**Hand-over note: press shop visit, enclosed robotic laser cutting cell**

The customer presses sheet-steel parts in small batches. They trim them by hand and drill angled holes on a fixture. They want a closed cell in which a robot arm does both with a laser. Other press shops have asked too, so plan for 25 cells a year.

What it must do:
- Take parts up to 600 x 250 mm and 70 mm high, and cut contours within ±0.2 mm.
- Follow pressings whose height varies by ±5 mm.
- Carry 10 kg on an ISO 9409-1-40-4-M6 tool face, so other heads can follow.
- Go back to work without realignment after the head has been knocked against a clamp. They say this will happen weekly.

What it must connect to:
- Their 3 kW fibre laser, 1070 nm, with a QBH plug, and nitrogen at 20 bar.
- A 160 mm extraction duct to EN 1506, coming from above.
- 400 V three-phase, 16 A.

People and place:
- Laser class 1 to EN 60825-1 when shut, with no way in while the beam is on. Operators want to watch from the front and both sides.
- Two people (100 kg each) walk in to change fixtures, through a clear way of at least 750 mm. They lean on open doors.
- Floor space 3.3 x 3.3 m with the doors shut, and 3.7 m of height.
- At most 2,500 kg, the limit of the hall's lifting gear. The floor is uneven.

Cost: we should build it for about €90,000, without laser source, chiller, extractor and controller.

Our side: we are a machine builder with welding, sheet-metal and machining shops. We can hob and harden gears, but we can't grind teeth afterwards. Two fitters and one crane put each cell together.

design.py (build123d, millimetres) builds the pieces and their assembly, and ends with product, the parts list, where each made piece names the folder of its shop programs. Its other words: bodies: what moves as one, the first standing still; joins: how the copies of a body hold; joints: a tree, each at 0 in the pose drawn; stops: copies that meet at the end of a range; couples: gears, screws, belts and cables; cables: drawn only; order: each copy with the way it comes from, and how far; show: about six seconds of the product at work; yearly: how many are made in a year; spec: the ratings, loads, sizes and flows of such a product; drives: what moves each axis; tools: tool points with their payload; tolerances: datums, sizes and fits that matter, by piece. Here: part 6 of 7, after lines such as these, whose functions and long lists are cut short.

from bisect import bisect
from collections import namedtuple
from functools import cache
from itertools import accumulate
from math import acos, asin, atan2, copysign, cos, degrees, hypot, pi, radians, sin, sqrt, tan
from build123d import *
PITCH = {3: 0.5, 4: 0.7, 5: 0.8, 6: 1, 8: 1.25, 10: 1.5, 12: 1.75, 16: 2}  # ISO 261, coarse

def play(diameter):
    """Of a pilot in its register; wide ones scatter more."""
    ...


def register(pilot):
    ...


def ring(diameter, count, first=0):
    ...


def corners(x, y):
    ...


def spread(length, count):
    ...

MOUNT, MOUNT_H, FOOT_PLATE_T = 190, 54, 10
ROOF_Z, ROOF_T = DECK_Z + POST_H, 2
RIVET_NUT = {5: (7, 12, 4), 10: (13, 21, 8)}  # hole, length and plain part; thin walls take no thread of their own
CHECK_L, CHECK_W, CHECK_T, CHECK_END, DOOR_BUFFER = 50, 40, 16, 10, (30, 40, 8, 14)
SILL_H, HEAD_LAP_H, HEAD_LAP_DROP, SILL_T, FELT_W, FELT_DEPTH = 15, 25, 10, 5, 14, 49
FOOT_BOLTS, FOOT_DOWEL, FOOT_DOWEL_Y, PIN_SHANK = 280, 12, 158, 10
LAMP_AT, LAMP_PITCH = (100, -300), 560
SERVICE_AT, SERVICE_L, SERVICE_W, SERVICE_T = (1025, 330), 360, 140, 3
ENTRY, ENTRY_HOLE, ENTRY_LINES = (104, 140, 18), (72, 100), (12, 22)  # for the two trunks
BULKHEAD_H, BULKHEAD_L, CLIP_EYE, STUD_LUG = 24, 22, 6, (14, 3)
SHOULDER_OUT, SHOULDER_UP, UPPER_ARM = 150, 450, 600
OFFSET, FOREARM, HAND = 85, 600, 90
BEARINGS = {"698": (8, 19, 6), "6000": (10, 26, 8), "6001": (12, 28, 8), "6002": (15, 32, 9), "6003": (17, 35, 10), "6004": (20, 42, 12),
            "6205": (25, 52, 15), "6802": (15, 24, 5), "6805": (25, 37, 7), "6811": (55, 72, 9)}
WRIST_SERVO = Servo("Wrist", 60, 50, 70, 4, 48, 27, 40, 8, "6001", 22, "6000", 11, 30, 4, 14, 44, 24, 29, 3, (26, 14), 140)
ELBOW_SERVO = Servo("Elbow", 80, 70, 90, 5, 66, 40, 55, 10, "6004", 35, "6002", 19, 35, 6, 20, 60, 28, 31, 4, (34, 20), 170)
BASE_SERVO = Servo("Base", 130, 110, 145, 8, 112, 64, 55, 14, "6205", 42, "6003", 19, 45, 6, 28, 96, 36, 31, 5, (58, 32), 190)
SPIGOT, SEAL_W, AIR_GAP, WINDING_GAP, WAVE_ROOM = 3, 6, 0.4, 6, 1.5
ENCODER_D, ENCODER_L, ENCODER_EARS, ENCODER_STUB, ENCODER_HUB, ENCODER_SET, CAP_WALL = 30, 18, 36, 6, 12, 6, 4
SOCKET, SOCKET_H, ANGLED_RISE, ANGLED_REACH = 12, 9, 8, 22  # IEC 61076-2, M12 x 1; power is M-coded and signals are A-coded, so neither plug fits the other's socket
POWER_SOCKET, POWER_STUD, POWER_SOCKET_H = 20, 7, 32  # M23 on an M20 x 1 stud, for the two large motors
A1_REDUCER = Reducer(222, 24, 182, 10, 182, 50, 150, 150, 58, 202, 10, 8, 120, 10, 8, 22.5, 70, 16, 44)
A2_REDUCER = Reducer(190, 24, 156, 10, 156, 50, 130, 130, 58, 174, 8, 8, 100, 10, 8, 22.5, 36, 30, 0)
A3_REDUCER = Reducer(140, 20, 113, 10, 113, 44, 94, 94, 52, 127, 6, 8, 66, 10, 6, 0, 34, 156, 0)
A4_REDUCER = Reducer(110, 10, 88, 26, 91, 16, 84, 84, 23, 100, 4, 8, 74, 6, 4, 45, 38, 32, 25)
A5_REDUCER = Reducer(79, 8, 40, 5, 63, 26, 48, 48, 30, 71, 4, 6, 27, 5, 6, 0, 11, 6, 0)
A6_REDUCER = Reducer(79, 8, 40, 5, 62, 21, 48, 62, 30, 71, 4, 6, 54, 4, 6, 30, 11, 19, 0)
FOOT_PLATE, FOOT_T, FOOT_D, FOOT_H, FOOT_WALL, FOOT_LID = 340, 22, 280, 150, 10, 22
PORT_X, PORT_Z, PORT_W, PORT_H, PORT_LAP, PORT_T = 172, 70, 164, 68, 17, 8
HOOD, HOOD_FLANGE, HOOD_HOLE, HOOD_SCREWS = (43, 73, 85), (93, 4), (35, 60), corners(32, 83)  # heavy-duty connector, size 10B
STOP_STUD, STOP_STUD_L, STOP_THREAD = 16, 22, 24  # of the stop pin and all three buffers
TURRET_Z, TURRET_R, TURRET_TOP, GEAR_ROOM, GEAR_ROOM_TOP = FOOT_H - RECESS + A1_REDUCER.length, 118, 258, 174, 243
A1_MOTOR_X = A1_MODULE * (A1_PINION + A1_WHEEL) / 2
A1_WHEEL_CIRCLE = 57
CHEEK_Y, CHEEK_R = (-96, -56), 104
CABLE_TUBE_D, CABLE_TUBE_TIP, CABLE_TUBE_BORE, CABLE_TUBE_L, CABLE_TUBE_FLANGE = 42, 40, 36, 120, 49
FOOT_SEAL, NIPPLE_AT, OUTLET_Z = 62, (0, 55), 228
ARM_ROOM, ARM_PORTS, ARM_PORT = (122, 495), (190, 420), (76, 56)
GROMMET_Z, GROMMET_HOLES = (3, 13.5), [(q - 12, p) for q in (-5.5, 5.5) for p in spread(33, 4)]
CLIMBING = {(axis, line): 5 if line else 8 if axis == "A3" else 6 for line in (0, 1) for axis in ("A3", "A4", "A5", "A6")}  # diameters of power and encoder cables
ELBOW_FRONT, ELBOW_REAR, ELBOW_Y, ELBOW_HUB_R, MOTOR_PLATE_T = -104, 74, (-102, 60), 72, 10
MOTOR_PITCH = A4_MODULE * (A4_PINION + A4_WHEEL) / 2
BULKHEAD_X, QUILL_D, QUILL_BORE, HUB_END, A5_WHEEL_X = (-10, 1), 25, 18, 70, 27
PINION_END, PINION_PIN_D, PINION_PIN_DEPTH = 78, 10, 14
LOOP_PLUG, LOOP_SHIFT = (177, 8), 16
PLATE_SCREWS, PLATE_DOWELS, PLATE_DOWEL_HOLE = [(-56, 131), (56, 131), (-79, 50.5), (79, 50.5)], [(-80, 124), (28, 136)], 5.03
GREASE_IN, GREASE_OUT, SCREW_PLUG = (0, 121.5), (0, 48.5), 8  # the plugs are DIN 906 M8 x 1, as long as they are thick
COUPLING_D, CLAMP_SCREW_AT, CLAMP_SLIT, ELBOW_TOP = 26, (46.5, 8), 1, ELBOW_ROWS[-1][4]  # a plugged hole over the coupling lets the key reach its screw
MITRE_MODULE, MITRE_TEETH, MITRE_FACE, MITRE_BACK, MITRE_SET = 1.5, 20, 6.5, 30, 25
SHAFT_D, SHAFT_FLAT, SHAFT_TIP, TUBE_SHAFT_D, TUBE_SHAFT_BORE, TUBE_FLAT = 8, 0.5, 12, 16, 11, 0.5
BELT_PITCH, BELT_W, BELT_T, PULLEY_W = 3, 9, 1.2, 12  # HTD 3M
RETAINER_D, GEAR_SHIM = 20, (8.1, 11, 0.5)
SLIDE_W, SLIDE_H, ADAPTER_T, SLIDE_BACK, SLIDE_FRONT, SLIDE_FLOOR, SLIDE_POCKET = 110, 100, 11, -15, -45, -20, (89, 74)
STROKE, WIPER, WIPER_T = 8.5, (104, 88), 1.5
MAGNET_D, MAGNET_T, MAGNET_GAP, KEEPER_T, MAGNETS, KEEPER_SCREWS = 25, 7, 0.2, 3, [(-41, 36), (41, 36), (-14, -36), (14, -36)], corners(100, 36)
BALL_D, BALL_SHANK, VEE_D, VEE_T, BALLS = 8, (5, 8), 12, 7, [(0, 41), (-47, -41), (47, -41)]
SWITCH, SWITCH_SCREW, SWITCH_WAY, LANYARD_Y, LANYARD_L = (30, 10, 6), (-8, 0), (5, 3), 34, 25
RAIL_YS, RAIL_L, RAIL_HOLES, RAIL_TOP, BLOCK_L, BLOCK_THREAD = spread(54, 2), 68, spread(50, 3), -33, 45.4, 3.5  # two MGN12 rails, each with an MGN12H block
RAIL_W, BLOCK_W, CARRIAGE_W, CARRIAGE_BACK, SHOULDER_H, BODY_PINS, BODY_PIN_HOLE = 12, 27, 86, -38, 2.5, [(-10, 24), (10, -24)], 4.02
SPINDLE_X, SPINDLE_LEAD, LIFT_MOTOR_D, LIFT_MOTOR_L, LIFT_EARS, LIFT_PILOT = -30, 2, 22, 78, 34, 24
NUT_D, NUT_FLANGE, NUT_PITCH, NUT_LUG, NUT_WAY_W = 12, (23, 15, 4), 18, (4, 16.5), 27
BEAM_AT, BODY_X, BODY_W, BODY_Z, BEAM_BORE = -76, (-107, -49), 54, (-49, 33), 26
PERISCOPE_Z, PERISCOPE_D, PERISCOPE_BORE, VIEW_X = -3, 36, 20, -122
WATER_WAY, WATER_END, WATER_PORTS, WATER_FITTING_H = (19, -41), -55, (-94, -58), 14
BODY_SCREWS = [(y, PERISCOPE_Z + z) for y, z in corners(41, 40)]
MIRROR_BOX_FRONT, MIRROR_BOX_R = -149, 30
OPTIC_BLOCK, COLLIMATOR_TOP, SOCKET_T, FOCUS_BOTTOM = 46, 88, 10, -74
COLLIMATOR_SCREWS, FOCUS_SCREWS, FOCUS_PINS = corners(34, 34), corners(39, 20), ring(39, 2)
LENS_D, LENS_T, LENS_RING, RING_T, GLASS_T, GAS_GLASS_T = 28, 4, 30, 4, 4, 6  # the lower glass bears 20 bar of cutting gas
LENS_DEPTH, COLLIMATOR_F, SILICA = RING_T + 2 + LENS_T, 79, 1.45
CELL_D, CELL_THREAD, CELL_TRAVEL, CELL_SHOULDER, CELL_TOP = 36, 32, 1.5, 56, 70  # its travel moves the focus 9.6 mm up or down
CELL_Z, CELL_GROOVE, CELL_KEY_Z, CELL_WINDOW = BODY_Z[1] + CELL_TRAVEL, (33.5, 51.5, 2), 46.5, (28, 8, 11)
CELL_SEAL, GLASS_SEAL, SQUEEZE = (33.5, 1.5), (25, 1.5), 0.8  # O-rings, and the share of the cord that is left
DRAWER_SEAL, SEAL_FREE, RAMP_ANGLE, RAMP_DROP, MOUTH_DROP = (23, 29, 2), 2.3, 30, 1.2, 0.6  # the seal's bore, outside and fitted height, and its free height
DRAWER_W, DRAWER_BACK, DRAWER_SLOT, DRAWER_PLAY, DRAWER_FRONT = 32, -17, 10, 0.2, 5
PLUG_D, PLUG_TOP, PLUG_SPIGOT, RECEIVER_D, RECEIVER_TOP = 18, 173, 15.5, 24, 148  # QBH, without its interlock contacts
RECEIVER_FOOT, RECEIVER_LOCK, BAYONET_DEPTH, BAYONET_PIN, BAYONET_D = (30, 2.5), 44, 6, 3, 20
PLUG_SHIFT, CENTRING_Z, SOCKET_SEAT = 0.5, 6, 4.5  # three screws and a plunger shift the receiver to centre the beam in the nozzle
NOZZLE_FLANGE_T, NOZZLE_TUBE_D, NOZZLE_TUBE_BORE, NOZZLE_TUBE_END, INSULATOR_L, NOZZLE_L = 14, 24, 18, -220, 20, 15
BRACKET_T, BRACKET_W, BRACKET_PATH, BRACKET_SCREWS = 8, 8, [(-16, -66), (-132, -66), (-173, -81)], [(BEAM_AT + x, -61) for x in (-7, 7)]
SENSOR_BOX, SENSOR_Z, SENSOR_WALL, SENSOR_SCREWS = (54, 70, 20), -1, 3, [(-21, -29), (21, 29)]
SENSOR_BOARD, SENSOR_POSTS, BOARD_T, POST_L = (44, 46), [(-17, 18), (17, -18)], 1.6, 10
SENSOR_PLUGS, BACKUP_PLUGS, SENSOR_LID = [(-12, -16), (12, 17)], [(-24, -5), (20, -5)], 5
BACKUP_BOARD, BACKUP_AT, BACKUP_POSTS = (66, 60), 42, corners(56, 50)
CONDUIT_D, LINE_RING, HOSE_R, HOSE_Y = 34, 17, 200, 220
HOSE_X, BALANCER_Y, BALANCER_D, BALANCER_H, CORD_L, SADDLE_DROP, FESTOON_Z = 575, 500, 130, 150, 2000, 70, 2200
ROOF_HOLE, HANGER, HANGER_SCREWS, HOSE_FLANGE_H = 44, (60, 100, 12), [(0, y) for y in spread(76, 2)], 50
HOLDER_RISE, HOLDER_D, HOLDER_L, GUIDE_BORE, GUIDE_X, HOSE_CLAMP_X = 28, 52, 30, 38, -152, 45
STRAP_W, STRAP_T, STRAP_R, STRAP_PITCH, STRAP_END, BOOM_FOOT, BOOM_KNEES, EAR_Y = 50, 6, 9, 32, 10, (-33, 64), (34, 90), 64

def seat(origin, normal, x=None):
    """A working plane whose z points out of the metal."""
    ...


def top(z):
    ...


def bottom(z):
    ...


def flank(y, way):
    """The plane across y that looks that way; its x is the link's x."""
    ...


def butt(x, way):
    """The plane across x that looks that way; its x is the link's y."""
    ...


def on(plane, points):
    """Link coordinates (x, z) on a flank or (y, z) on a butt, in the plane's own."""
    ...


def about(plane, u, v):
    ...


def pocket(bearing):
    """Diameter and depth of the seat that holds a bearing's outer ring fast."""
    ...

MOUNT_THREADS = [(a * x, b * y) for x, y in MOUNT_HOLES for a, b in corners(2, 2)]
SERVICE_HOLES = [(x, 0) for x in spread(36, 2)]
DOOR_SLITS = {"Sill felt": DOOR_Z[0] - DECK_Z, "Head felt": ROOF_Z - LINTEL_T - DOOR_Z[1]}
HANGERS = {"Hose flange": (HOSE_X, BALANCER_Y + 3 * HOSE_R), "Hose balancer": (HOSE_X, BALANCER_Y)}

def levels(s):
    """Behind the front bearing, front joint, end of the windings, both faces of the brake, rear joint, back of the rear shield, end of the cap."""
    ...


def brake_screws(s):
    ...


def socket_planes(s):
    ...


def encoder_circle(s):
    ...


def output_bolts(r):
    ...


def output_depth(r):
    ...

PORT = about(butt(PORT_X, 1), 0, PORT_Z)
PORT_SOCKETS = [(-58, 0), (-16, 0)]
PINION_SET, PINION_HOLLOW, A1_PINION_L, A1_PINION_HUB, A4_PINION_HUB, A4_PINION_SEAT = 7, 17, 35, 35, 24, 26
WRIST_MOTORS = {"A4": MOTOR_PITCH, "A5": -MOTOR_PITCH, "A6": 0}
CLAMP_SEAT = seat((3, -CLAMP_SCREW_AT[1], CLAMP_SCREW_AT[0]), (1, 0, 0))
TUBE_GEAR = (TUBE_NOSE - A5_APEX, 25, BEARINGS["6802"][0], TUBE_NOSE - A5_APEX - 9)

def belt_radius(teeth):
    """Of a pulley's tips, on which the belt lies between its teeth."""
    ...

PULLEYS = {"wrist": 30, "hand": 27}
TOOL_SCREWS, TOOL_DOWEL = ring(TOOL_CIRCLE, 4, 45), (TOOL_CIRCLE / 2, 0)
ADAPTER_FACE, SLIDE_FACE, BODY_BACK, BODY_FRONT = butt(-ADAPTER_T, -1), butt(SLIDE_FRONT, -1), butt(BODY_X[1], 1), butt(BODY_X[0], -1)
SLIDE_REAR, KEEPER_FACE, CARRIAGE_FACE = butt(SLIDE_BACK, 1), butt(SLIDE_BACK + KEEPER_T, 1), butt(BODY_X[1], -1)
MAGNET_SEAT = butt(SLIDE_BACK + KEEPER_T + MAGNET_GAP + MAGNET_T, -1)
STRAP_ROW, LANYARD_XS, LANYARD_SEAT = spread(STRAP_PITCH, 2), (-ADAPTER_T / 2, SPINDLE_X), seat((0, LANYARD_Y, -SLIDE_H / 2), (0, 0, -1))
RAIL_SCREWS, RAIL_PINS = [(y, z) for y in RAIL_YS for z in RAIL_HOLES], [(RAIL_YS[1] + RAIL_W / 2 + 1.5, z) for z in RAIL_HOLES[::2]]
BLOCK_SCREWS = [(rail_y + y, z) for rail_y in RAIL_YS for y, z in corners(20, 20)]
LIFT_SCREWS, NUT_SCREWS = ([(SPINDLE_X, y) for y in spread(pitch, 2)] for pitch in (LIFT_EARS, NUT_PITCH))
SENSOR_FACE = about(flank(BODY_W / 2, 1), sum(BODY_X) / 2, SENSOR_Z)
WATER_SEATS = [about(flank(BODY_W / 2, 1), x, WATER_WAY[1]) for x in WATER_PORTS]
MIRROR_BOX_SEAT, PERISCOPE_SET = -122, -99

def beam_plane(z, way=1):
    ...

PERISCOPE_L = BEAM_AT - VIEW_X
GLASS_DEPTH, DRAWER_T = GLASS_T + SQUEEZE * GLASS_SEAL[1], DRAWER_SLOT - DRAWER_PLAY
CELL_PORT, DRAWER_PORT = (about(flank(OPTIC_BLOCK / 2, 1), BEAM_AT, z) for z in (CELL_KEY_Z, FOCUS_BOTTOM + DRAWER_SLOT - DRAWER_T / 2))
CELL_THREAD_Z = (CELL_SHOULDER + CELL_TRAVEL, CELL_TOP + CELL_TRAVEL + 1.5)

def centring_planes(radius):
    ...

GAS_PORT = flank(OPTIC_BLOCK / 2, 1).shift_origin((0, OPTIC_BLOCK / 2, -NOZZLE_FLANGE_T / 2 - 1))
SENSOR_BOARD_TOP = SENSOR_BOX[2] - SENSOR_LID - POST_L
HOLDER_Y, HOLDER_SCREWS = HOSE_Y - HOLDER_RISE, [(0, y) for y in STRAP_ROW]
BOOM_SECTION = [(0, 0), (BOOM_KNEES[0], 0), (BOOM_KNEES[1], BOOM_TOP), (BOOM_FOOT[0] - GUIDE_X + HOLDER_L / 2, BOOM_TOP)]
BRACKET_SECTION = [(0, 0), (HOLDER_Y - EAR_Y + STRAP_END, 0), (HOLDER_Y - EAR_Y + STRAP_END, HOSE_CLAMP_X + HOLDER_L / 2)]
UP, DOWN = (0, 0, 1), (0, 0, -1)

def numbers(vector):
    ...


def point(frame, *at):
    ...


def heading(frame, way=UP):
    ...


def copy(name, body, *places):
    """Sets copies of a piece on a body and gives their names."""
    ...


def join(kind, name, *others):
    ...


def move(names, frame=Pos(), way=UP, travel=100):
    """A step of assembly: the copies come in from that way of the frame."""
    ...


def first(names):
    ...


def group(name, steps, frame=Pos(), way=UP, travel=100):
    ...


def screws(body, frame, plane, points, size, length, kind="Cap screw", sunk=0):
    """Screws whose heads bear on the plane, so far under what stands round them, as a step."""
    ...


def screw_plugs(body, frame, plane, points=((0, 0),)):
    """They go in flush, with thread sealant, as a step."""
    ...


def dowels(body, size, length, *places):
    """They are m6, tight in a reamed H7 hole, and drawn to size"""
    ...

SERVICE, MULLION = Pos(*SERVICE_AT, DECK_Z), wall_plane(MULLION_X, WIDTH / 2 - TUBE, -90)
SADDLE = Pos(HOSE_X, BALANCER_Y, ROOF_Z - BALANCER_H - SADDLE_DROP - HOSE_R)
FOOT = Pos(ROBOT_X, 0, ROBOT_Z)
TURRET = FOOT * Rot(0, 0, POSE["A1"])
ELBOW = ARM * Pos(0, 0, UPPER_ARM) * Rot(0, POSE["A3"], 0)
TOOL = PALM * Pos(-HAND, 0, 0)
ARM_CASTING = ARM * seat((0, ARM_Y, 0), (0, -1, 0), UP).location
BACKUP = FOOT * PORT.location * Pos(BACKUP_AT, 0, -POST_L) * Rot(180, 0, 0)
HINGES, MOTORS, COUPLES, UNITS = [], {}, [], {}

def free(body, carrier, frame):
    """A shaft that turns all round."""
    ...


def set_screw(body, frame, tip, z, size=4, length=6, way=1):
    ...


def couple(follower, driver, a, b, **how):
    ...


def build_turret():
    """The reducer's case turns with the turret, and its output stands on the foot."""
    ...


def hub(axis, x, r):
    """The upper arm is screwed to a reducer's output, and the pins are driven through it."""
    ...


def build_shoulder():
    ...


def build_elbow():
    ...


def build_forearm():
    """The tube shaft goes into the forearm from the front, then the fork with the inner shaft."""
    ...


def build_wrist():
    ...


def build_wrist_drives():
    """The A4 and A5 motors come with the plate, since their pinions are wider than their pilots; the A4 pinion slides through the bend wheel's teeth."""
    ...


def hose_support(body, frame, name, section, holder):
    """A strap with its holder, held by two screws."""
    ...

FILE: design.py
def build_mount():
    """The adapter plate with its magnets, vees, switch and hose bracket, on the tool flange."""
    forward, pocket_floor = TOOL * ADAPTER_FACE.location, TOOL * ADAPTER_FACE.offset(-SWITCH[2]).location
    pin, plate = dowels("flange", 6, 16, TOOL * butt(8, -1).location * Pos(*TOOL_DOWEL)), copy("Adapter plate", "flange", TOOL)
    magnets = copy("Pot magnet", "flange", *[TOOL * about(MAGNET_SEAT, *at).location for at in MAGNETS])
    vees = copy("Vee seat", "flange", *[TOOL * seat((-ADAPTER_T, y, z), (-1, 0, 0), (0, y, z)).location for y, z in BALLS])
    join("press", pin[0], "Tool flange-1")
    join("glue", plate[0], *vees)
    join("magnet", "Keeper plate-1", *magnets)
    built = [first(plate), move(magnets + vees, forward, travel=20), screws("flange", TOOL, butt(0, 1), MAGNETS, 4, 10),
             move(copy("Collision switch", "flange", pocket_floor), forward, travel=20), screws("flange", pocket_floor, top(SWITCH[2] - 3), [SWITCH_SCREW], 3, 8),
             *hose_support("flange", TOOL * seat((0, EAR_Y - STRAP_END, 0), DOWN, (0, 1, 0)).location, "Hose bracket", BRACKET_SECTION, "Hose clamp")]
    return [move(pin, forward, travel=20), *group("adapter", built, forward), screws("flange", TOOL, butt(6.5 - ADAPTER_T, -1), TOOL_SCREWS, 6, 14)]

def build_slide():
    """The ball nut comes up through the motor's hole, and its screws are tightened last, so that it finds the spindle's line."""
    forward, rear, spindle = TOOL * SLIDE_FACE.location, TOOL * SLIDE_REAR.location, TOOL * Pos(SPINDLE_X, 0, -SLIDE_H / 2)
    housing, wiper, carriage = copy("Slide housing", "flange", TOOL), copy("Slide wiper", "flange", TOOL), copy("Head carriage", "head", TOOL)
    guides = [copy("Guide rail", "flange", TOOL * Pos(0, y)) + copy("Guide block", "head", TOOL * Pos(0, y)) for y in RAIL_YS]
    rail_pins = dowels("flange", 3, 6, *[TOOL * about(butt(SLIDE_FLOOR - 2.5, 1), *at).location for at in RAIL_PINS])
    body_pins = dowels("head", 4, 16, *[TOOL * about(butt(BODY_X[1] - 6, 1), *at).location for at in BODY_PINS])
    balls = copy("Ball pin", "flange", *[rear * Pos(*at) for at in BALLS])
    lift = copy("Lift motor", "flange", spindle) + copy("Lift spindle", "lift spindle", spindle) + copy("Lift nut", "head", TOOL * Pos(SPINDLE_X, 0, NUT_LUG[0]))
    join("press", housing[0], *rail_pins, *balls)
    join("press", carriage[0], *body_pins)
    join("glue", housing[0], *wiper)
    HINGES.append({"name": "height", "type": "slide", "on": "flange", "moves": "head", "at": point(TOOL, RAIL_TOP, RAIL_YS[1], 0), "axis": heading(TOOL), "range": [-STROKE, STROKE]})
    free("lift spindle", "flange", spindle)
    couple("lift spindle", "height", lift[1], lift[2], ratio=-360 / SPINDLE_LEAD, unit=True)
    return [first(housing), move(rail_pins, forward, travel=40), move(balls, rear, travel=20), *[move(guide, forward, travel=50) for guide in guides],
            screws("flange", TOOL, SLIDE_REAR, RAIL_SCREWS, 4, 10, "Button screw"), move(copy("Keeper plate", "flange", rear), rear, travel=20),
            screws("flange", TOOL, KEEPER_FACE.offset(-0.04), KEEPER_SCREWS, 3, 10, "Countersunk screw"), move(wiper, forward, travel=20),
            *group("carriage", [first(carriage), move(body_pins, forward, travel=20)], forward, travel=50), screws("head", TOOL, CARRIAGE_FACE.offset(-7), BLOCK_SCREWS, 3, 12, sunk=7),
            move(lift, TOOL, DOWN), screws("flange", spindle, bottom(-4), [(0, y) for _, y in LIFT_SCREWS], 3, 10),
            screws("head", TOOL, top(NUT_LUG[1]), NUT_SCREWS, 3, 16, sunk=SLIDE_H / 2), screw_plugs("flange", TOOL, top(SLIDE_H / 2), NUT_SCREWS)]


def build_head():
    """The head is built on the bench as one module, and set on the adapter plate's vees."""
    put = lambda name: copy(name, "head", TOOL)
    forward, steps, head = TOOL * SLIDE_FACE.location, build_mount(), build_slide()
    tube_at = TOOL * seat((BEAM_AT - PERISCOPE_L / 2, 0, PERISCOPE_Z), (1, 0, 0), UP).location
    periscope = copy("Periscope tube", "head", tube_at)
    mirrors = [TOOL * seat((x, 0, PERISCOPE_Z), (way, 0, way), (1, 0, -1)).location for x, way in ((BEAM_AT, 1), (VIEW_X, -1))]
    glass = copy("Dichroic mirror", "head", mirrors[0]) + copy("Camera mirror", "head", mirrors[1])
    join("glue", periscope[0], *glass)
    ports = [TOOL * plane.location for plane in WATER_SEATS]
    head += [move(put("Head body"), forward), screw_plugs("head", TOOL, about(BODY_FRONT, *WATER_WAY)), move(copy("Water fitting", "head", *ports), ports[0], travel=20),
             *group("periscope", [first(periscope), *[move([name], at, travel=20) for name, at in zip(glass, mirrors)]], forward),
             screws("head", TOOL, flank(-PERISCOPE_D / 2 - 8, -1), [(PERISCOPE_SET, PERISCOPE_Z)], 4, 8, "Set screw"), move(put("Mirror box"), forward),
             screws("head", TOOL, butt(MIRROR_BOX_SEAT, -1), on(butt(0, -1), BODY_SCREWS), 4, 80)]
    view = TOOL * Pos(VIEW_X, 0, PERISCOPE_Z + MIRROR_BOX_R)
    head.append(move(copy("Camera", "head", view), TOOL))

    def optics(lens, face, body="head"):
        seat_at = TOOL * face.location * Pos(0, 0, -LENS_DEPTH)
        return [move(copy(lens, body, seat_at), seat_at, travel=20), move(copy("Lens ring", body, seat_at * Pos(0, 0, LENS_T)), seat_at, travel=20)]

    beam = TOOL * Pos(BEAM_AT, 0)
    socket, under = beam * Pos(0, 0, COLLIMATOR_TOP), beam * Pos(0, 0, FOCUS_BOTTOM)
    centring = centring_planes(RECEIVER_D / 2 + 12)
    plunger = socket * centring[0].location
    cell = [first(copy("Focus cell", "focus cell", beam)), move(copy("Cell seal", "focus cell", beam * Pos(0, 0, CELL_GROOVE[1] + CELL_GROOVE[2] / 2)), TOOL, travel=25),
            *optics("Collimating lens", beam_plane(CELL_Z, -1), "focus cell")]
    receiver, plug = copy("Fibre receiver", "head", socket), copy("Fibre plug", "head", beam * Pos(0, 0, RECEIVER_TOP))
    pins = dowels("head", 3, 35, *[under * Pos(x, y, -5) for x, y in FOCUS_PINS])
    focus = [first(put("Focus block")), move(pins, TOOL, travel=50), *optics("Focusing lens", beam_plane(BODY_Z[0]))]
    join("press", "Focus block-1", *pins)
    head += [*group("collimator", [first(put("Collimator block")), *group("focus cell", cell, TOOL, DOWN, 50)], TOOL, travel=130), move(copy("Cover glass", "head", socket * Pos(0, 0, -GLASS_DEPTH)), TOOL),
             move(copy("Glass seal", "head", socket * Pos(0, 0, (GLASS_T - GLASS_DEPTH) / 2)), TOOL), move(receiver, TOOL),
             *group("fibre socket", [first(copy("Fibre socket", "head", socket)), move(copy("Spring plunger", "head", plunger), plunger, travel=20)], TOOL),
             screws("head", socket, top(SOCKET_SEAT), COLLIMATOR_SCREWS, 3, 65), *[screws("head", socket, plane, [(0, 0)], 4, 12, "Set screw") for plane in centring[1:]],
             {**move(plug, TOOL), "turn": {"at": point(socket, 0, 0, 0), "axis": heading(TOOL), "angle": -90}}, set_screw("head", socket, PLUG_SPIGOT / 2, RECEIVER_LOCK, 4, 5),
             *group("focus block", focus, TOOL, DOWN)]
    tip, gas, drawn = beam * Pos(0, 0, NOZZLE_TUBE_END), under * GAS_PORT.location, TOOL * DRAWER_PORT.location
    nozzle = [first(copy("Nozzle tube", "head", under)), move(copy("Gas fitting", "head", gas), gas, travel=20),
              move(copy("Insulator", "head", tip), TOOL, DOWN, 20), move(copy("Nozzle", "head", tip * Pos(0, 0, -INSULATOR_L)), TOOL, DOWN, 20)]
    drawer = [first(copy("Glass drawer", "head", under * Pos(0, 0, DRAWER_PLAY))), move(copy("Drawer glass", "head", under * Pos(0, 0, DRAWER_SEAL[2])), TOOL, DOWN, 20),
              move(copy("Drawer seal", "head", under), TOOL, DOWN, 20)]
    join("press", "Glass drawer-1", "Drawer seal-1")
    bracket, box = TOOL * flank(-OPTIC_BLOCK / 2, -1).location, TOOL * SENSOR_FACE.location
    floor = box * bottom(SENSOR_BOX[2] - SENSOR_LID).location
    posts = [(x, -y) for x, y in SENSOR_POSTS]
    sensor = [first(copy("Sensor box", "head", box)), *[move(copy(name, "head", box * Pos(*p, SENSOR_BOX[2])), box, travel=20) for name, p in zip(("Signal socket", "Coaxial socket"), SENSOR_PLUGS)],
              move(copy("Board post", "head", *[floor * Pos(*p) for p in posts]), floor, travel=30),
              move(copy("Sensor board", "head", box * Pos(0, 0, SENSOR_BOARD_TOP - BOARD_T)), floor, travel=30), screws("head", floor, top(POST_L + BOARD_T), posts, 3, 5)]
    head += [*group("nozzle", nozzle, TOOL, DOWN), screws("head", under, bottom(-NOZZLE_FLANGE_T), FOCUS_SCREWS, 3, 45), *group("drawer", drawer, drawn, travel=60), screws("head", drawn, top(DRAWER_FRONT), FOCUS_PINS, 3, 10),
             *group("side jet", [first(copy("Jet bracket", "head", bracket)), move(put("Side jet"), bracket, DOWN, 20)], bracket, travel=60), screws("head", bracket, top(BRACKET_T), BRACKET_SCREWS, 3, 12)]
    HINGES.append({"name": "focus", "type": "screw", "on": "head", "moves": "focus cell", "at": point(beam, 0, 0, CELL_TOP - 6), "axis": heading(TOOL), "pitch": 1,
                   "range": [-360 * CELL_TRAVEL, 360 * CELL_TRAVEL], "holds_by": ["Cell seal-1", "Collimator block-1"]})
    eyes = TOOL * LANYARD_SEAT.location
    return steps + [*group("head", head, forward), move(copy("Lanyard", "flange", eyes), eyes, travel=20), screws("flange", eyes, top(2), [(x, 0) for x in LANYARD_XS], 4, 10, "Button screw"),
                    *group("sensor box", sensor, box), screws("head", box, top(SENSOR_BOX[2] - 6), SENSOR_SCREWS, 3, 20)]


def build_arm():
    lower = build_shoulder()
    upper = build_elbow() + build_forearm() + build_wrist() + build_wrist_drives()
    plugs = copy("Encoder plug", "elbow", *[ELBOW * Pos(LOOP_PLUG[0], y + LOOP_SHIFT, LOOP_PLUG[1]) for y in WRIST_MOTORS.values()])
    return [*lower, *group("elbow", upper, ARM_CASTING, DOWN, 120), *hub("A3", UPPER_ARM, A3_REDUCER), move(plugs, ELBOW, (1, 0, 0))]


def mount_arm():
    """Foot and turret are bolted to the pedestal first, while nothing stands over their screws."""
    pins = dowels("frame", FOOT_DOWEL, 30, FOOT * Pos(0, -FOOT_DOWEL_Y, -20)) + copy("Diamond pin", "frame", FOOT * Pos(0, FOOT_DOWEL_Y))
    join("press", "Pedestal cap-1", *pins)
    return [move(pins, travel=30), *group("turret", build_turret()), screws("frame", FOOT, top(FOOT_T - 2), corners(FOOT_BOLTS, FOOT_BOLTS), 16, 45), *build_arm(), *build_head(),
            *hose_support("elbow", ELBOW * seat((*BOOM_FOOT, OFFSET), DOWN, (-1, 0, 0)).location, "Hose boom", BOOM_SECTION, "Hose guide")]


# ================================================================ what each piece is made of
def made(material, finish, *names):
    return {name: {"folder": name.lower().replace(" ", "_"), "material": material, "finish": finish} for name in names}


def thread(size, start, end, male=False, pitch=None):
    return {"male": male, "d": size, "pitch": pitch or PITCH[size], "from": numbers(start), "to": numbers(end)}


def threads(plane, points, size, depth):
    return [thread(size, plane.from_local_coords((x, y, 0)), plane.from_local_coords((x, y, -depth))) for x, y in points]


def bought(name, material, finish, grams, *tapping):
    return {"bought": name, "material": material, "finish": finish, "grams": grams, **({"threads": list(tapping)} if tapping else {})}


def stud(size, length, pitch=None):
    return thread(size, (0, 0, 0), (0, 0, -length), True, pitch)


STEEL, SHEET, ALUMINIUM = "mild steel S235", "steel DC01", "aluminium 6061-T6"
BLUE, GREY, DOOR_GREY, DECK_GREY, ARM_GREY = "#2f2187 paint", "#d0cecd paint", "#cdd1dd paint", "#7d7d7d paint", "#4b5054 paint"
FILTER = "#19dc1a clear"
BALANCER = "spring balancer 3 to 5 kg with friction brake, 2 m of cord and a hose saddle of radius 200"

CABIN_PIECES = {
    **made(STEEL, BLUE, "Rear skirt", "Side skirt", "Far door skirt", "Front skirt", "Near door skirt", "Cross beam", "Front beam", "Stub beam", "Robot plate", "Pedestal column", "Pedestal cap",
           "Table beam", "Short ledge", "Long ledge", "Door sill", "Step bracket"),
    **made(STEEL, DECK_GREY, "Step tread", "Foot plate", "Rear deck", "Front deck", "Service plate", "Table leg", "Long apron", "Short apron", "Tray runner"),
    **made(STEEL, GREY, "Lug", "Side edge rail", "Side mid rail", "Front edge rail", "Front mid rail", "Rear rail", "Rear stile", "Rear mullion", "Post", "Button post",
           "Side corner post", "Post foot", "Front corner post", "Lintel", "Door stop", "Roof beam", "Roof joist", "Side strip", "Front strip", "Door strip", "Pane frame", "Glazing bead", "Bead bar", "Head lap", "Door check"),
    **made(STEEL, DOOR_GREY, "Door edge rail", "Door mid rail", "Pivot stile", "Latch stile", "Light lap", "Target bar"),
    **made(SHEET, GREY, "Near roof", "Far roof", "Light trap", "Rear skin", *[f"{kind} {layer}" for layer in ("skin", "liner") for kind in ("Side lower", "Side pane", "Side header", "Front lower", "Front header", "Door lower", "Door header")]),
    **made("acrylic", FILTER, "Side window", "Front window", "Door window", "Small pane"),
    **made(STEEL, "steel", "Table top", "Scrap tray"),  # bare: the beam and the sparks would burn a coat
    **made("steel C45", "blackened steel", "Strap clamp"),
    **made("steel C45", "steel", "Pivot pin"),
    **made("aluminium 5052-H32", DOOR_GREY, "Door stay"),
    "Workpiece": {**bought("pressed steel hat section, to be trimmed", SHEET, "steel", 2500), "prop": True},
    "Wedge mount": bought("wedge levelling mount 190 x 190, 40 kN", "cast iron", DECK_GREY, 11000, *threads(top(MOUNT_H), MOUNT_THREADS, 12, 24)),
    "Bulkhead connector": bought("bulkhead connector M20 x 1 with cord grip", "brass C360", "nickel", 75, stud(20, 8, 1)),
    "Entry frame": bought("split cable entry frame with two split grommets and strain relief", "PA6-GF30", "black plastic", 380),
    "Terminal box": bought("terminal box 160 x 120 x 60 with cable glands, 20 terminals and an earth bar, 24 V 10 A", "steel DC01", BLUE, 950),
    **{name: bought(f"self-adhesive black carbon felt strip {FELT_W} x {slit + 1:g}, flameproof", "felt", "black felt", round(3 * slit)) for name, slit in DOOR_SLITS.items()},
    "Wide washer M3": bought("wide washer ISO 7093 M3", "steel", "zinc steel", 0.35),
    "Wide washer M10": bought("hardened clamping washer DIN 6340 M10", "steel C45", "blackened steel", 17),
    "Pivot bush": bought("flanged sintered bronze bush 16 x 20 x 15", "sintered bronze", "bronze", 18),
    "Door buffer": bought("cellular polyurethane buffer 30 x 40, M8 stud, 15 J", "TPU", "#d8b02a plastic", 35, stud(*DOOR_BUFFER[2:])),
    "Pivot shim": bought("laminated shim washer 16 x 28 x 2, peeled to suit", "stainless steel 304", "steel", 6),
    **{f"Rivet nut M{size}": bought(f"blind rivet nut M{size}, knurled, small rim", "cold-heading steel C10C", "zinc steel", round((hole ** 2 - size ** 2) * length / 165, 1), thread(size, (0, 0, -plain), (0, 0, -length)))
       for size, (hole, length, plain) in RIVET_NUT.items()},
    "Earth stud": bought("earth weld stud M6 with nut, serrated washer and ring lug", STEEL, "copper", 9),
    "Cable clip": bought("adhesive cable clip for 6 mm", "PA6", "black plastic", 1.2),
    "Guard lock": bought("magnetic guard lock 24 V 0.3 A, 1000 N, two channels, PL e", "zinc", "#d8b02a paint", 560),
    "Lock target": bought("coded self-aligning target for a guard lock", "stainless steel 430", "steel", 110),
    "Emergency stop": bought("emergency stop button in a box, two break contacts, 24 V 2 A", "PC", "#c8231e plastic", 150),
    "Lamp": bought("LED machine lamp 24 V 24 W", "aluminium 6063-T6", "white plastic", 1100, *threads(top(0), [(x, 0) for x in spread(LAMP_PITCH, 2)], 5, 12)),
    "Hose flange": bought("split flange gland for conduit 34 with strain relief, two M5 inserts", "PA6-GF30", "black plastic", 130, *threads(top(0), HANGER_SCREWS, 5, HANGER[2])),
    "Hose balancer": bought(BALANCER, "aluminium A380", "#8d9296 paint", 1500, *threads(top(0), HANGER_SCREWS, 5, HANGER[2])),
    "Hose saddle": bought(BALANCER, "PA6-GF30", "black plastic", 220),
    "Fume spigot": bought("flanged duct spigot 160, male, EN 1506", "galvanised steel DX51D", "zinc steel", 430),
}

SERVOS = {WRIST_SERVO: ("200 W 0.64 N m", 1.3, 370, 120, 200), ELBOW_SERVO: ("750 W 2.4 N m", 3, 900, 320, 450), BASE_SERVO: ("1.5 kW 5.7 N m", 8, 3100, 1030, 1600)}
REDUCERS = {"A1": (A1_REDUCER, "hollow cycloidal reducer, 32.5:1, 490 N m, with angular contact main bearings and seal", (6800, 6700, 1100)),
            "A2": (A2_REDUCER, "cycloidal reducer, 140:1, 600 N m, with angular contact main bearings and seal", (4100, 4700, 350)),
            "A3": (A3_REDUCER, "cycloidal reducer, 120:1, 245 N m, with angular contact main bearings and seal", (1800, 2100, 900)),
            "A4": (A4_REDUCER, "hollow strain wave reducer size 25, 50:1, with crossed roller bearing for 258 N m and seals", (1150, 600, 230)),
            "A5": (A5_REDUCER, "strain wave reducer size 17, 50:1, with input shaft, crossed roller bearing and seals", (420, 350, 30)),
            "A6": (A6_REDUCER, "strain wave reducer size 17, 50:1, with long input shaft, crossed roller bearing and seals", (380, 420, 40))}


def servo_pieces(s):
    rating, torque, stator, rotor, brake = SERVOS[s]
    motor, holding, encoder = f"frameless servo motor {s.stator} x {s.stack}, 400 V {rating}", f"spring-applied brake 24 V, {torque} N m", f"absolute multi-turn encoder 23 bit, ears on {encoder_circle(s)}"
    return {**made(ALUMINIUM, "black anodised", *[f"{s.name} {part}" for part in ("front shield", "rear shield", "encoder cap")]),
            **made("aluminium 6063-T6", "black anodised", f"{s.name} stator housing"), **made("steel C45", "steel", f"{s.name} rotor shaft"),
            f"{s.name} stator": bought(motor, "electrical steel and copper", "copper", stator), f"{s.name} magnet rotor": bought(motor, "steel and NdFeB", "nickel", rotor),
            f"{s.name} brake": bought(holding, "steel", "blackened steel", round(0.92 * brake), *threads(bottom(levels(s).wall), brake_screws(s), 3, 10)), f"{s.name} brake disc": bought(holding, "steel", "steel", round(0.08 * brake)),
            f"{s.name} encoder": bought(encoder, "PBT-GF30", "black plastic", 22), f"{s.name} code disc": bought(encoder, "stainless steel 304", "steel", 10, set_thread(ENCODER_HUB / 2, ENCODER_STUB, levels(s).back - ENCODER_SET, size=3)),
            f"{s.name} wave spring": bought(f"bearing preload wave spring for a {BEARINGS[s.rear][1]} bore, free height 3, 40 N at {WAVE_ROOM}", "spring steel", "blackened steel", 1),
            f"{s.name} shaft seal": bought(f"lip seal {BEARINGS[s.front][0]} x {s.seal} x {SEAL_W}", "rubber NBR", "black rubber", s.seal / 4),
            f"Tie screw M{s.tie}x{s.tie_l}": bought(f"motor tie screw M{s.tie} x {s.tie_l} with socket head, class 8.8", "bolt steel 23MnB4", "blackened steel", round(s.tie ** 2 * s.tie_l / 155),
                                                    thread(s.tie, (0, 0, 20 - s.tie_l), (0, 0, -s.tie_l), True)),
            f"{s.name} key": bought(f"parallel key DIN 6885 A {s.key} x {s.key} x {s.key_l}", "steel C45", "steel", round(s.key ** 2 * s.key_l / 140))}


def reducer_pieces(axis):
    r, name, grams = REDUCERS[axis]
    hub_threads = threads(bottom(-r.back), ring(A1_WHEEL_CIRCLE, 6), 5, 12) if r is A1_REDUCER else []
    return {f"{axis} reducer case": bought(name, "steel", "blackened steel", grams[0]),
            f"{axis} reducer output": bought(name, "steel", "steel", grams[1], *threads(top(r.length), output_bolts(r), r.out_bolt, output_depth(r))),
            f"{axis} reducer input": bought(name, "steel", "steel", grams[2], *hub_threads)}


def set_thread(outside, bore, z, way=1, size=4):
    return thread(size, (way * outside, 0, z), (way * bore / 2, 0, z))


def belt_piece(length):
    return bought(f"toothed belt HTD {length}-3M-9, 3 mm pitch", "rubber CR", "black rubber", round(length / 45))


def pulley_piece(kind, grams, *tapping):
    return bought(f"toothed pulley HTD 3M-9, {PULLEYS[kind]} teeth, finished for the {kind} shaft", ALUMINIUM, "aluminium", grams, *tapping)


TENSIONER = "eccentric belt tensioner with a flanged roller 24 on needles"
GUIDE = "profile rail MGN12 x 68, tapped M4 from below, with an MGN12H block"
LIFT = "ball screw drive 6 x 2 with flanged nut, brushless servo motor 24 V 40 W, holding brake and encoder"
ARM_PIECES = {
    **made("ductile iron", ARM_GREY, "Foot", "Turret"),
    **made("aluminium A356", ARM_GREY, "Upper arm", "Elbow housing", "Forearm tube", "Wrist fork"),
    **made(ALUMINIUM, ARM_GREY, "Elbow hatch", "Motor plate", "Hand", "Wrist cap"),
    **made("aluminium 5052-H32", "#34383b paint", "Hub cover", "Connector plate", "Hose boom", "Hose bracket"),
    **made(ALUMINIUM, "#55595c anodised", "Cable tube"),
    **made(ALUMINIUM, "aluminium", "Gear cartridge"),
    **made("PA12", ARM_GREY, "Wrist cover"),
    **made("case-hardening steel 16MnCr5", "steel", "Turret wheel", "Turret pinion", "Roll wheel", "Roll pinion", "Bend wheel", "Bend pinion"),
    **made("steel C45", "steel", "Tube shaft", "Inner shaft", "Cross shaft", "Pinion pin"),
    **made("alloy steel 42CrMo4", "blackened steel", "Tool flange"),
    **made("FR4", "green", "Backup board"),
    **{name: piece for s in SERVOS for name, piece in servo_pieces(s).items()},
    **{name: piece for axis in REDUCERS for name, piece in reducer_pieces(axis).items()},
    "Motor socket": bought("M12 power socket, M-coded, with cable plug, 5 poles and earth, 630 V 8 A", "brass C360", "nickel", 12, stud(SOCKET, 5, 1)),
    "Signal socket": bought("M12 signal socket, A-coded, with screened cable plug, 8 poles, 30 V 2 A", "brass C360", "nickel", 9, stud(SOCKET, 5, 1)),
    "Coaxial socket": bought("push-pull coaxial socket M12 x 1 with cable plug, insulated from its panel", "brass C360", "nickel", 8, stud(SOCKET, 5, 1)),
    "Power socket": bought("keyed M23 panel socket with cable plug, 5 poles and earthed shell, 630 V 28 A", "brass C360", "nickel", 85, stud(POWER_SOCKET, POWER_STUD, 1)),
    "Power connector": bought("heavy-duty connector size 10B with hood, 18 poles 500 V 16 A, 12 poles 250 V 10 A and earth", "aluminium A380", "#8d9296 paint", 420),
    "Angled socket": bought("M12 power socket, M-coded, with angled cable plug, 5 poles and earth, 630 V 8 A", "brass C360", "black plastic", 20, stud(SOCKET, 5, 1)),
    "Encoder plug": bought("keyed cable coupling, 8 poles, 30 V 2 A", "PA6-GF30", "black plastic", 12),
    "Hose clamp": bought("hinged strain relief clamp for conduit 34 with rubber star insert, two M6 inserts", "PA6-GF30", "black plastic", 70, *threads(bottom(0), HOLDER_SCREWS, 6, 12)),
    "Hose guide": bought("hinged swivelling slide ring for conduit 34, two M6 inserts", "PA6-GF30", "black plastic", 60, *threads(bottom(0), HOLDER_SCREWS, 6, 12)),
    "Board post": bought("hexagon spacer M3 x 10, male and female", "brass C360", "brass", 2, stud(3, 4), *threads(top(POST_L), [(0, 0)], 3, 6)),
    "Stop pin": bought("hardened stop pin 20 x 40 with M16 stud and hexagon drive", "alloy steel 42CrMo4", "blackened steel", 128, stud(STOP_STUD, STOP_STUD_L)),
    "Turret buffer": bought("polyurethane buffer on a steel core, 28 x 40, M16 stud of class 10.9", "TPU", "#d8b02a plastic", 150, stud(STOP_STUD, STOP_STUD_L)),
    "Arm buffer": bought("polyurethane buffer on a steel core, 28 x 45, M16 stud of class 10.9", "TPU", ARM_GREY, 165, stud(STOP_STUD, STOP_STUD_L)),
    "Shaft bush": bought("sintered bronze bush 8 x 12 x 12", "sintered bronze", "bronze", 5),
    "Bearing retainer": bought("bearing retaining screw M20 x 1 with hexagon socket", "steel", "blackened steel", 20, stud(RETAINER_D, 6, 1)),
    "Tube seal": bought(f"lip seal {CABLE_TUBE_TIP} x {FOOT_SEAL} x {SEAL_W}", "rubber NBR", "black rubber", 12),
    "Grease nipple": bought("grease nipple DIN 71412 A M6", "steel", "zinc steel", 3, stud(6, 5.5)),
    "Relief valve": bought("grease relief valve M6, opens at 0.1 bar", "steel", "zinc steel", 3, stud(6, 5.5)),
    "Screw plug": bought("screw plug DIN 906 M8 x 1 with hexagon socket", "steel", "zinc steel", 2.4, stud(SCREW_PLUG, SCREW_PLUG, 1)),
    "Cable grommet": bought("split cable entry grommet 76 x 56 for eight cables", "rubber EPDM", "black rubber", 60),
    "Spring pin": bought("slotted spring pin ISO 8752 10 x 24, heavy duty, 35 kN in shear", "spring steel", "blackened steel", 9),
    "Diamond pin": bought("diamond locating pin 12 with a shank of 10, hardened", "steel", "steel", 16),
    "Coupling": bought("bellows coupling 3 N m with steel hubs: clamp hub 8, keyed hub 11", "stainless steel 303", "steel", 80, set_thread(COUPLING_D / 2, WRIST_SERVO.end, HUB_END - PINION_SET, -1),
                       *threads(CLAMP_SEAT.offset(-CLAMP_SEAT.origin.X - CLAMP_SLIT / 2), [(0, 0)], 3, 8)),
    "Mitre gear": bought("hardened and lapped mitre gear, module 1.5, 20 teeth, bore 8", "case-hardening steel 16MnCr5", "steel", 52, set_thread(10, SHAFT_D, MITRE_SET)),
    "Tube mitre gear": bought("hardened and lapped mitre gear, module 1.5, 20 teeth, long hub, bore 15", "case-hardening steel 16MnCr5", "steel", 115, set_thread(TUBE_GEAR[1] / 2, TUBE_GEAR[2], TUBE_GEAR[3])),
    **{f"{kind.capitalize()} pulley": pulley_piece(kind, 17, set_thread(belt_radius(PULLEYS[kind]), SHAFT_D, PULLEY_W / 2 + 0.5)) for kind in ("wrist", "hand")},
    "Gear shim": bought("precision shim ring 8 x 11, chosen from 0.3 to 0.7 in steps of 0.02", "spring steel", "steel", 0.2),
    "Bend belt": belt_piece(477), "Flange belt": belt_piece(366),
    "Tensioner post": bought(TENSIONER, "steel", "steel", 42), "Tensioner roller": bought(TENSIONER, "steel", "steel", 22),
}

HEAD_PIECES = {
    **made(ALUMINIUM, "black anodised", "Adapter plate", "Slide housing", "Head carriage", "Fibre socket", "Periscope tube"),
    **made(ALUMINIUM, "#55595c anodised", "Head body", "Focus block", "Sensor box", "Glass drawer"),
    **made(ALUMINIUM, "aluminium", "Mirror box", "Nozzle tube"),
    "Collimator block": {**made(ALUMINIUM, "aluminium", "Collimator block")["Collimator block"], "threads": [thread(CELL_THREAD, *[(BEAM_AT, 0, z) for z in CELL_THREAD_Z], False, 1)]},
    "Focus cell": {**made("brass C360", "brass", "Focus cell")["Focus cell"], "threads": [thread(CELL_THREAD, (0, 0, CELL_TOP), (0, 0, CELL_SHOULDER + 2), True, 1)]},
    **made("aluminium 5052-H32", "black anodised", "Jet bracket"),
    "Nozzle": {**made("copper", "copper", "Nozzle")["Nozzle"], "threads": [thread(12, (0, 0, 7), (0, 0, 2), True, 1)]},
    **made(STEEL, "zinc steel", "Keeper plate"),
    **made("FR4", "green", "Sensor board"),
    "Guide rail": bought(GUIDE, "stainless steel 420", "steel", 44, *threads(butt(SLIDE_FLOOR, 1), [(0, z) for z in RAIL_HOLES], 4, 8)),
    "Guide block": bought(GUIDE, "stainless steel 420", "steel", 54, *threads(butt(RAIL_TOP, -1), corners(20, 20), 3, BLOCK_THREAD)),
    "Slide wiper": bought("self-adhesive carbon felt gasket 104 x 88 x 2, die-cut, flameproof", "felt", "black felt", 1),
    "Pot magnet": bought("NdFeB pot magnet 25 x 7 with M4 thread, 200 N", "steel", "nickel", 25, *threads(top(MAGNET_T), [(0, 0)], 4, MAGNET_T)),
    "Vee seat": bought("hardened and ground vee seat 12 x 7 for a kinematic coupling", "stainless steel 420", "steel", 4),
    "Ball pin": bought("hardened and ground ball-ended pin 8 with a shank of 5", "stainless steel 420", "steel", 3.5),
    "Collision switch": bought("flat inductive safety switch 24 V, two channels, opens at 1.5 mm", "PBT-GF30", "black plastic", 6),
    "Lanyard": bought("wire rope lanyard 1.5 x 90 with two eyes for M4, 1 kN", "stainless steel 316", "steel", 3),
    "Water fitting": bought("push-in water fitting M5 with sealing ring, for 6 mm tube, 10 bar", "stainless steel 316", "steel", 4, stud(5, 4)),
    "Drawer seal": {**bought("spring-energised PTFE face seal 23 x 29, free height 2.3, 30 bar", "PTFE", "white plastic", 1.2), "flexible": True},
    "Lift motor": bought(LIFT, "steel", "steel", 150), "Lift spindle": bought(LIFT, "steel", "steel", 50),
    "Lift nut": bought(LIFT, "steel", "steel", 20, *threads(top(0), [(0, y) for _, y in NUT_SCREWS], 3, NUT_FLANGE[2])),
    "Dichroic mirror": bought("dichroic mirror 32 x 45, clear at 1070 nm", "glass", "clear", 5), "Camera mirror": bought("front-surface mirror 25 x 36", "glass", "chrome", 3),
    "Camera": bought("process camera 24 V 3 W with lens tube", ALUMINIUM, "black anodised", 180, stud(16, 8, 1)),
    "Collimating lens": bought("fused silica lens 28, f 79", "glass", "clear", 6), "Focusing lens": bought("fused silica lens 28, f 200", "glass", "clear", 6),
    "Lens ring": bought("lens retaining ring M30 x 1", ALUMINIUM, "black anodised", 2, thread(LENS_RING, (0, 0, RING_T), (0, 0, 0), True, 1)),
    "Cover glass": bought("fused silica cover glass 28 x 4", "glass", "clear", 5),
    "Drawer glass": bought("fused silica cover glass 28 x 6", "glass", "clear", 8),
    **{name: {"bought": f"ORING {bore}x{cord}"} for name, (bore, cord) in (("Glass seal", GLASS_SEAL), ("Cell seal", CELL_SEAL))},
    "Fibre receiver": bought("QBH receiver with bayonet, locking screw and interlock contacts", "stainless steel 304", "steel", 125, set_thread(RECEIVER_D / 2, PLUG_SPIGOT, RECEIVER_LOCK)),
    "Fibre plug": bought("QBH fibre plug, straight, water-cooled, 3 kW", "stainless steel 304", "steel", 140),
    "Spring plunger": bought("spring plunger M4 x 10 with pin, 16 N", "stainless steel 304", "steel", 0.8, stud(4, 10)),

    "Gas fitting": bought("gas fitting M8 x 1 with sealing ring, for 8 mm tube, 25 bar", "brass C360", "nickel", 12, stud(8, 6, 1)),
    "Insulator": bought("ceramic nozzle holder M20 x 1 to M12 x 1 with sensing contact", "ceramic", "white ceramic", 24, thread(20, (0, 0, 8), (0, 0, 0), True, 1), thread(12, (0, 0, -INSULATOR_L), (0, 0, 10 - INSULATOR_L), False, 1)),
    "Side jet": bought("swivel air jet with 6 mm pipe, M5", "stainless steel 304", "steel", 55, thread(5, (BRACKET_PATH[2][0], -OPTIC_BLOCK / 2, BRACKET_PATH[2][1]), (BRACKET_PATH[2][0], -OPTIC_BLOCK / 2 - BRACKET_T, BRACKET_PATH[2][1]), True)),
}

AXES = {"A1": (400, 1200, 200), "A2": (600, 1500, 180), "A3": (230, 600, 200), "A4": (28, 80, 400), "A5": (21, 44, 380), "A6": (18, 44, 600)}


def fits(datums, *features):
    return {"general": "ISO 2768-mK", "datums": [numbers(p) for p in datums], "features": [{"at": numbers(at), "size": size, **more} for at, size, more in features]}


def tolerances():
    """The registers that centre each rotor in its stator and set the spur gears' centres, the seats of the first two reducers, and the head's dowels."""
    close, centred = {}, {"position": 0.03}
    for s in SERVOS:
        z, r, spigot = levels(s), s.stator / 2, (s.stator - play(s.stator)) / 2
        close[f"{s.name} stator housing"] = fits([(0, r + 3, z.joint), (0, r, z.stator)], ((0, r, z.stator), "H7", {}))
        close[f"{s.name} front shield"] = fits([(0, r + 3, z.joint), (0, spigot, z.bearing + 2)], ((0, spigot, z.bearing + 2), "h7", {}), ((0, s.pilot / 2 - 0.01, 1), "h7", centred))
    a1, a2, motor = A1_REDUCER.pilot / 2 + 0.01, register(A2_REDUCER.pilot) / 2, (A1_MOTOR_X, BASE_SERVO.pilot / 2 + 0.01, TURRET_TOP - 2)
    close["Turret"] = fits([(0, TURRET_R - 3, TURRET_Z), (0, a1, TURRET_Z + 5)], ((0, a1, TURRET_Z + 5), "H7", {}), (motor, "H7", {"position": 0.07}),
                           ((-SHOULDER_OUT, CHEEK_Y[0] + 5, SHOULDER_UP + a2), "H7", {"position": 0.1}))
    quill = (BULKHEAD_X[1] - 3, 0, OFFSET + pocket("6805")[0] / 2)
    close["Elbow housing"] = fits([(ELBOW_REAR, 0, ELBOW_TOP - 8), quill], ((BULKHEAD_X[1] - 5, MOTOR_PITCH, OFFSET + PINION_PIN_D / 2), "H7", centred),
                                  *[((ELBOW_REAR - 4, y, z + 2.5), "H7", centred) for y, z in PLATE_DOWELS])
    registers = [(y, OFFSET + WRIST_SERVO.pilot / 2 + 0.01, 5) for y in WRIST_MOTORS.values()]
    close["Motor plate"] = fits([(15, ELBOW_TOP - 12, 0), registers[2]], *[(at, "H7", centred) for at in registers[:2]], *[((y, z + PLATE_DOWEL_HOLE / 2, 5), "H7", centred) for y, z in PLATE_DOWELS])
    for name, x, hole in (("Head carriage", BODY_X[1] + 4, 4), ("Head body", BODY_X[1] - 4, BODY_PIN_HOLE)):
        one, other = [(x, y, z + hole / 2) for y, z in BODY_PINS]
        close[name] = fits([(BODY_X[1], 0, 0), one], (other, "H7", {"position": 0.02}))
    pilot = (0, register(A1_REDUCER.out) / 2, FOOT_H - 2)
    close["Foot"] = fits([(0, FOOT_PLATE / 2 - 3, 0), pilot], (pilot, "H7", {}))
    return close


def drives():
    """The A6 motor turns with A5 as well as with A4"""
    arm = [{"joint": axis, "by": MOTORS[axis]["by"], "rated": rated, "peak": peak, "speed": speed, "brake": True, **({"with": "A4"} if axis in ("A5", "A6") else {})} for axis, (rated, peak, speed) in AXES.items()]
    return arm + [{"joint": "height", "by": ["Lift motor-1", "Lift spindle-1"], "rated": 100, "peak": 250, "speed": 175, "brake": True}]


# The head trims the crown of the work along a line, then leans round a bevelled hole.
CUT_PATH = [(23.1, 28.9, 5.3, -58.0, 41.3, -46.3), (23.1, 30.6, 3.5, -55.7, 43.3, -42.5), (14.2, 26.6, -2.1, -33.0, 33.6, -25.9), (4.4, 25.0, -4.3, -2.4, 29.3, -1.9),
            (-5.5, 26.0, -2.9, 29.0, 32.6, 22.8), (-11.3, 24.2, -13.5, 23.9, 62.9, 14.0), (-17.7, 30.7, -2.1, 33.9, 54.2, 42.6), (-15.1, 38.5, 16.4, 55.6, 26.4, 66.8),
            (-7.7, 41.5, 24.9, 85.7, 11.2, 81.3), (-1.8, 34.0, 11.6, 44.8, 13.0, 22.4), (-2.6, 25.0, -7.9, 20.2, 42.9, -5.4), (-11.3, 24.2, -13.5, 23.8, 62.9, 14.0)]
PAY_OUT = [100, 130, 120, 140, 190, 200, 290, 310, 290, 220, 130, 200]  # the conduit that each of these poses draws from the balancer


def show():
    poses = [dict(zip(AXES, angles), balancer=cord) for angles, cord in zip(CUT_PATH, PAY_OUT)]
    return [{"move": {**poses[0], "height": STROKE}, "seconds": 1.2, "light": True}, {"move": {**poses[1], "height": -STROKE}, "seconds": 0.4},
            *[{"move": {**pose, "height": -STROKE * (k != 3)}, "seconds": 0.3, "steady": True} for k, pose in enumerate(poses[2:])], {"move": {"height": STROKE}, "seconds": 0.2},
            {"move": dict.fromkeys([*AXES, "height", "balancer"], 0), "seconds": 1.2}, {"move": {"near door": 70}, "seconds": 0.8}]


# ================================================================ cables and hoses
AHEAD, BACK, FAR, NEAR = (-1, 0, 0), (1, 0, 0), (0, 1, 0), (0, -1, 0)
CELL = Pos()
POWER, SIGNAL = "#e07a1f rubber", "black rubber"


def via(body, frame, at, way):
    return [body, point(frame, *at), heading(frame, Vector(way).normalized())]


def cable(diameter, finish, *through):
    return {"d": diameter, "finish": finish, "through": list(through)}


def from_service(k):
    return via("frame", SERVICE, (*SERVICE_HOLES[k], SERVICE_T + ENTRY[2]), UP)


def up_the_foot(socket, a, b):
    """From one of the foot's two connectors through the tube in the A1 axis."""
    y, z = PORT_SOCKETS[socket]
    return [via("frame", FOOT, (PORT_X + PORT_T - BULKHEAD_L, y + 0.4 * b, PORT_Z + z + 0.4 * a), AHEAD), via("frame", FOOT, (70, y / 3 + b, PORT_Z - 10 + a), (-1, 0.3, 0)),
            via("frame", FOOT, (a, b, FOOT_H - FOOT_LID), UP), via("turret", TURRET, (a, b, TURRET_TOP + 14), UP)]


def up_the_arm(a, b, q, p):
    """A loop over the shoulder, in at the lower port, out at the upper one, and a bight under the elbow."""
    (low, high), (outer, inner), on_arm = ARM_PORTS, GROMMET_Z, lambda at, way: via("upper arm", ARM_CASTING, at, way)
    row = q + 12
    return [via("turret", TURRET, (a + 15, b - 15, SHOULDER_UP), (0.15, 0, 1)), via("turret", TURRET, (a + 35, b - 15, SHOULDER_UP + 170), UP), on_arm((low + 100 - row, p - 80, -90), FAR),
            on_arm((low + q, p, outer - 8), UP), on_arm((low + q, p, inner + 2), UP), on_arm((low + 45, p, 52 - row), BACK), on_arm((high - 45, p, 52 - row), BACK),
            on_arm((high - q, p, inner + 2), DOWN), on_arm((high - q, p, outer - 8), DOWN), on_arm((high - 45, p + 5, -50 - row), AHEAD), on_arm((high - 90 + row, p + 15, -95), DOWN),
            on_arm((high - 40, p + 30, -140 + row), BACK)]


def to_motor(axis, line):
    """The last stretch to a motor's power socket (line 0) or its encoder's (line 1)."""
    socket, body = MOTORS[axis]["sockets"][line], MOTORS[axis]["body"]
    high = POWER_SOCKET_H if MOTORS[axis]["servo"] is BASE_SERVO and not line else SOCKET_H
    plug = via(body, socket, (0, 0, high), DOWN)
    x, y, z = point({"turret": TURRET, "elbow": ELBOW}[body].inverse() * socket, 0, 0, 0)
    if axis == "A1":
        return [via(body, TURRET, (10, 60, z - 25), (0.2, 1, 0.6)), via(body, TURRET, (x - 40, y + high + 46, z), BACK), plug]
    if axis == "A2":
        return [via(body, TURRET, (high - 24, 0.6 * y, z - 70), (0, 0.5, 1)), plug]
    if axis == "A3":
        return [via(body, ELBOW, (-20, y - 35, -125), (0.2, 1, 0.8)), plug]
    y += line * LOOP_SHIFT
    behind = [via(body, ELBOW, (20, y, -82), (1, 0, 0.25)), via(body, ELBOW, (80, y, -32), (0.45, 0, 1)), via(body, ELBOW, (102, y, 16), (0.1, 0, 1))]
    if not line:
        return [*behind, via(body, socket, (0, ANGLED_REACH, ANGLED_RISE), NEAR)]
    u, w = LOOP_PLUG
    return [*behind, via(body, ELBOW, (130, y, 48), BACK), via(body, ELBOW, (u - 22, y, 48), BACK), via(body, ELBOW, (u, y, w + 18), DOWN), via(body, ELBOW, (u, y, w - 18), DOWN),
            via(body, ELBOW, (u + 26, y - 3, w - 42), BACK), via(body, ELBOW, (u + 54, y - 8, w - 6), UP), plug]


def motor_cables():
    lanes, ways, cables = ring(9.6, 3) + ring(26.6, 9), dict(zip(CLIMBING, GROMMET_HOLES)), []
    for (axis, line), lane in zip([(axis, line) for line in (0, 1) for axis in AXES], lanes):
        hole, diameter = ways.get((axis, line)), CLIMBING.get((axis, line), 5 if line else 8)
        cables.append(cable(diameter, POWER if diameter == 8 else SIGNAL, *up_the_foot(line, *lane), *(up_the_arm(*lane, *hole) if hole else []), *to_motor(axis, line)))
    port, (y, z) = FOOT * PORT.location, PORT_SOCKETS[1]
    for u, v in BACKUP_PLUGS:
        cables.append(cable(3, SIGNAL, via("frame", BACKUP, (u, v, BOARD_T + 5), UP), via("frame", port, ((BACKUP_AT + u + y) / 2, (z - v) / 2, -42), (y - BACKUP_AT - u, z + v, 0)),
                            via("frame", port, (y, z - v / 4, PORT_T - BULKHEAD_L), UP)))
    for k, ((y, z), high) in enumerate(zip(PORT_SOCKETS, (HOOD[2], BULKHEAD_H))):
        cables.append(cable(ENTRY_LINES[1 - k], (POWER, SIGNAL)[k], from_service(1 - k), via("frame", FOOT, (430 - 80 * k, 60 + 40 * k, 20 + 30 * k), (-0.3, -1, 0.4)), via("frame", port, (y, z, PORT_T + high), DOWN)))
    return cables


def motor_leads():
    """Inside each motor: three phases and the brake's pair from the power socket, and the encoder's lead from the other one."""
    leads = []
    for motor in MOTORS.values():
        s, z = motor["servo"], levels(motor["servo"])
        power, signal = (plane.origin.Z for plane in socket_planes(s))
        phases = [(1.6, y, power + 2, s.stator / 2 - 3.2, z.stator + 0.7) for y in spread(3.4, 3)]
        brake = [(1.2, y, power - 2, s.brake / 2, power - 2) for y in spread(1.4, 2)]
        for diameter, y, start, radius, end in [*phases, *brake, (3, 0, signal, ENCODER_D / 2 - 1, signal)]:
            a, b = Vector(s.size / 2 - (POWER_STUD if s is BASE_SERVO and start != signal else 4), y, start), Vector(radius, y, end)
            leads.append(cable(diameter, SIGNAL, *[via(motor["body"], motor["frame"], p, b - a) for p in (a, b)]))
    return leads


def sensor_leads():
    """From the board's two plugs to the sockets over them, and on to the nozzle's holder by a coaxial lead, whose screen the board drives as a guard."""
    box = TOOL * SENSOR_FACE.location
    leads = [cable(2.5, SIGNAL, *[via("head", box, (*p, z), UP) for z in (SENSOR_BOARD_TOP + 3, SENSOR_BOX[2] - SENSOR_LID + 1)]) for p in SENSOR_PLUGS]
    x, y, z = point(SENSOR_FACE.location, *SENSOR_PLUGS[1], SENSOR_BOX[2] + SOCKET_H)
    return leads + [cable(2.5, SIGNAL, via("head", TOOL, (x, y, z), FAR), via("head", TOOL, (x + 4, y + 16, z - 22), DOWN), via("head", TOOL, (x, 28, NOZZLE_TUBE_END + 20), (0, -0.1, -1)),
                          via("head", TOOL, (BEAM_AT, NOZZLE_TUBE_D / 2, NOZZLE_TUBE_END - 6), (-0.2, -1, -0.2)))]


def conduit_route():
    """Down from the roof, a festoon, over the balancer's saddle, down to the elbow's ring, and along the forearm to the clamp."""
    (x, y), r, half = HANGERS["Hose flange"], HOSE_R, HOLDER_L / 2
    return [*[via("frame", CELL, (x, y, z), DOWN) for z in (ROOF_Z + ROOF_T, ROOF_Z - HOSE_FLANGE_H, FESTOON_Z)], via("frame", CELL, (x, y - r, FESTOON_Z - r), NEAR), via("frame", CELL, (x, y - 2 * r, FESTOON_Z), UP),
            via("saddle", SADDLE, (0, r, 0), UP), via("saddle", SADDLE, (0, 0, r), NEAR), via("saddle", SADDLE, (0, -r, 0), DOWN),
            via("elbow", ELBOW, (GUIDE_X + r, HOSE_Y + 50, OFFSET + r), (-0.15, -0.15, -1)), *[via("elbow", ELBOW, (GUIDE_X + u, HOSE_Y, OFFSET), AHEAD) for u in (half, -half)],
            *[via("flange", TOOL, (HOSE_CLAMP_X + u, HOSE_Y, 0), AHEAD) for u in (half, -half)]]


def beside(route, y, z):
    """A line that keeps its place in the conduit, so far off the middle at the clamp."""
    offset, ahead, points = Vector(heading(TOOL, (0, y, z))), Vector(route[-1][2]), []
    for body, at, way in route[::-1]:
        offset -= (ahead + Vector(way)) * (offset.dot(Vector(way)) / (1 + ahead.dot(Vector(way))))
        ahead = Vector(way)
        points.insert(0, [body, numbers(Vector(at) + offset), way])
    return points
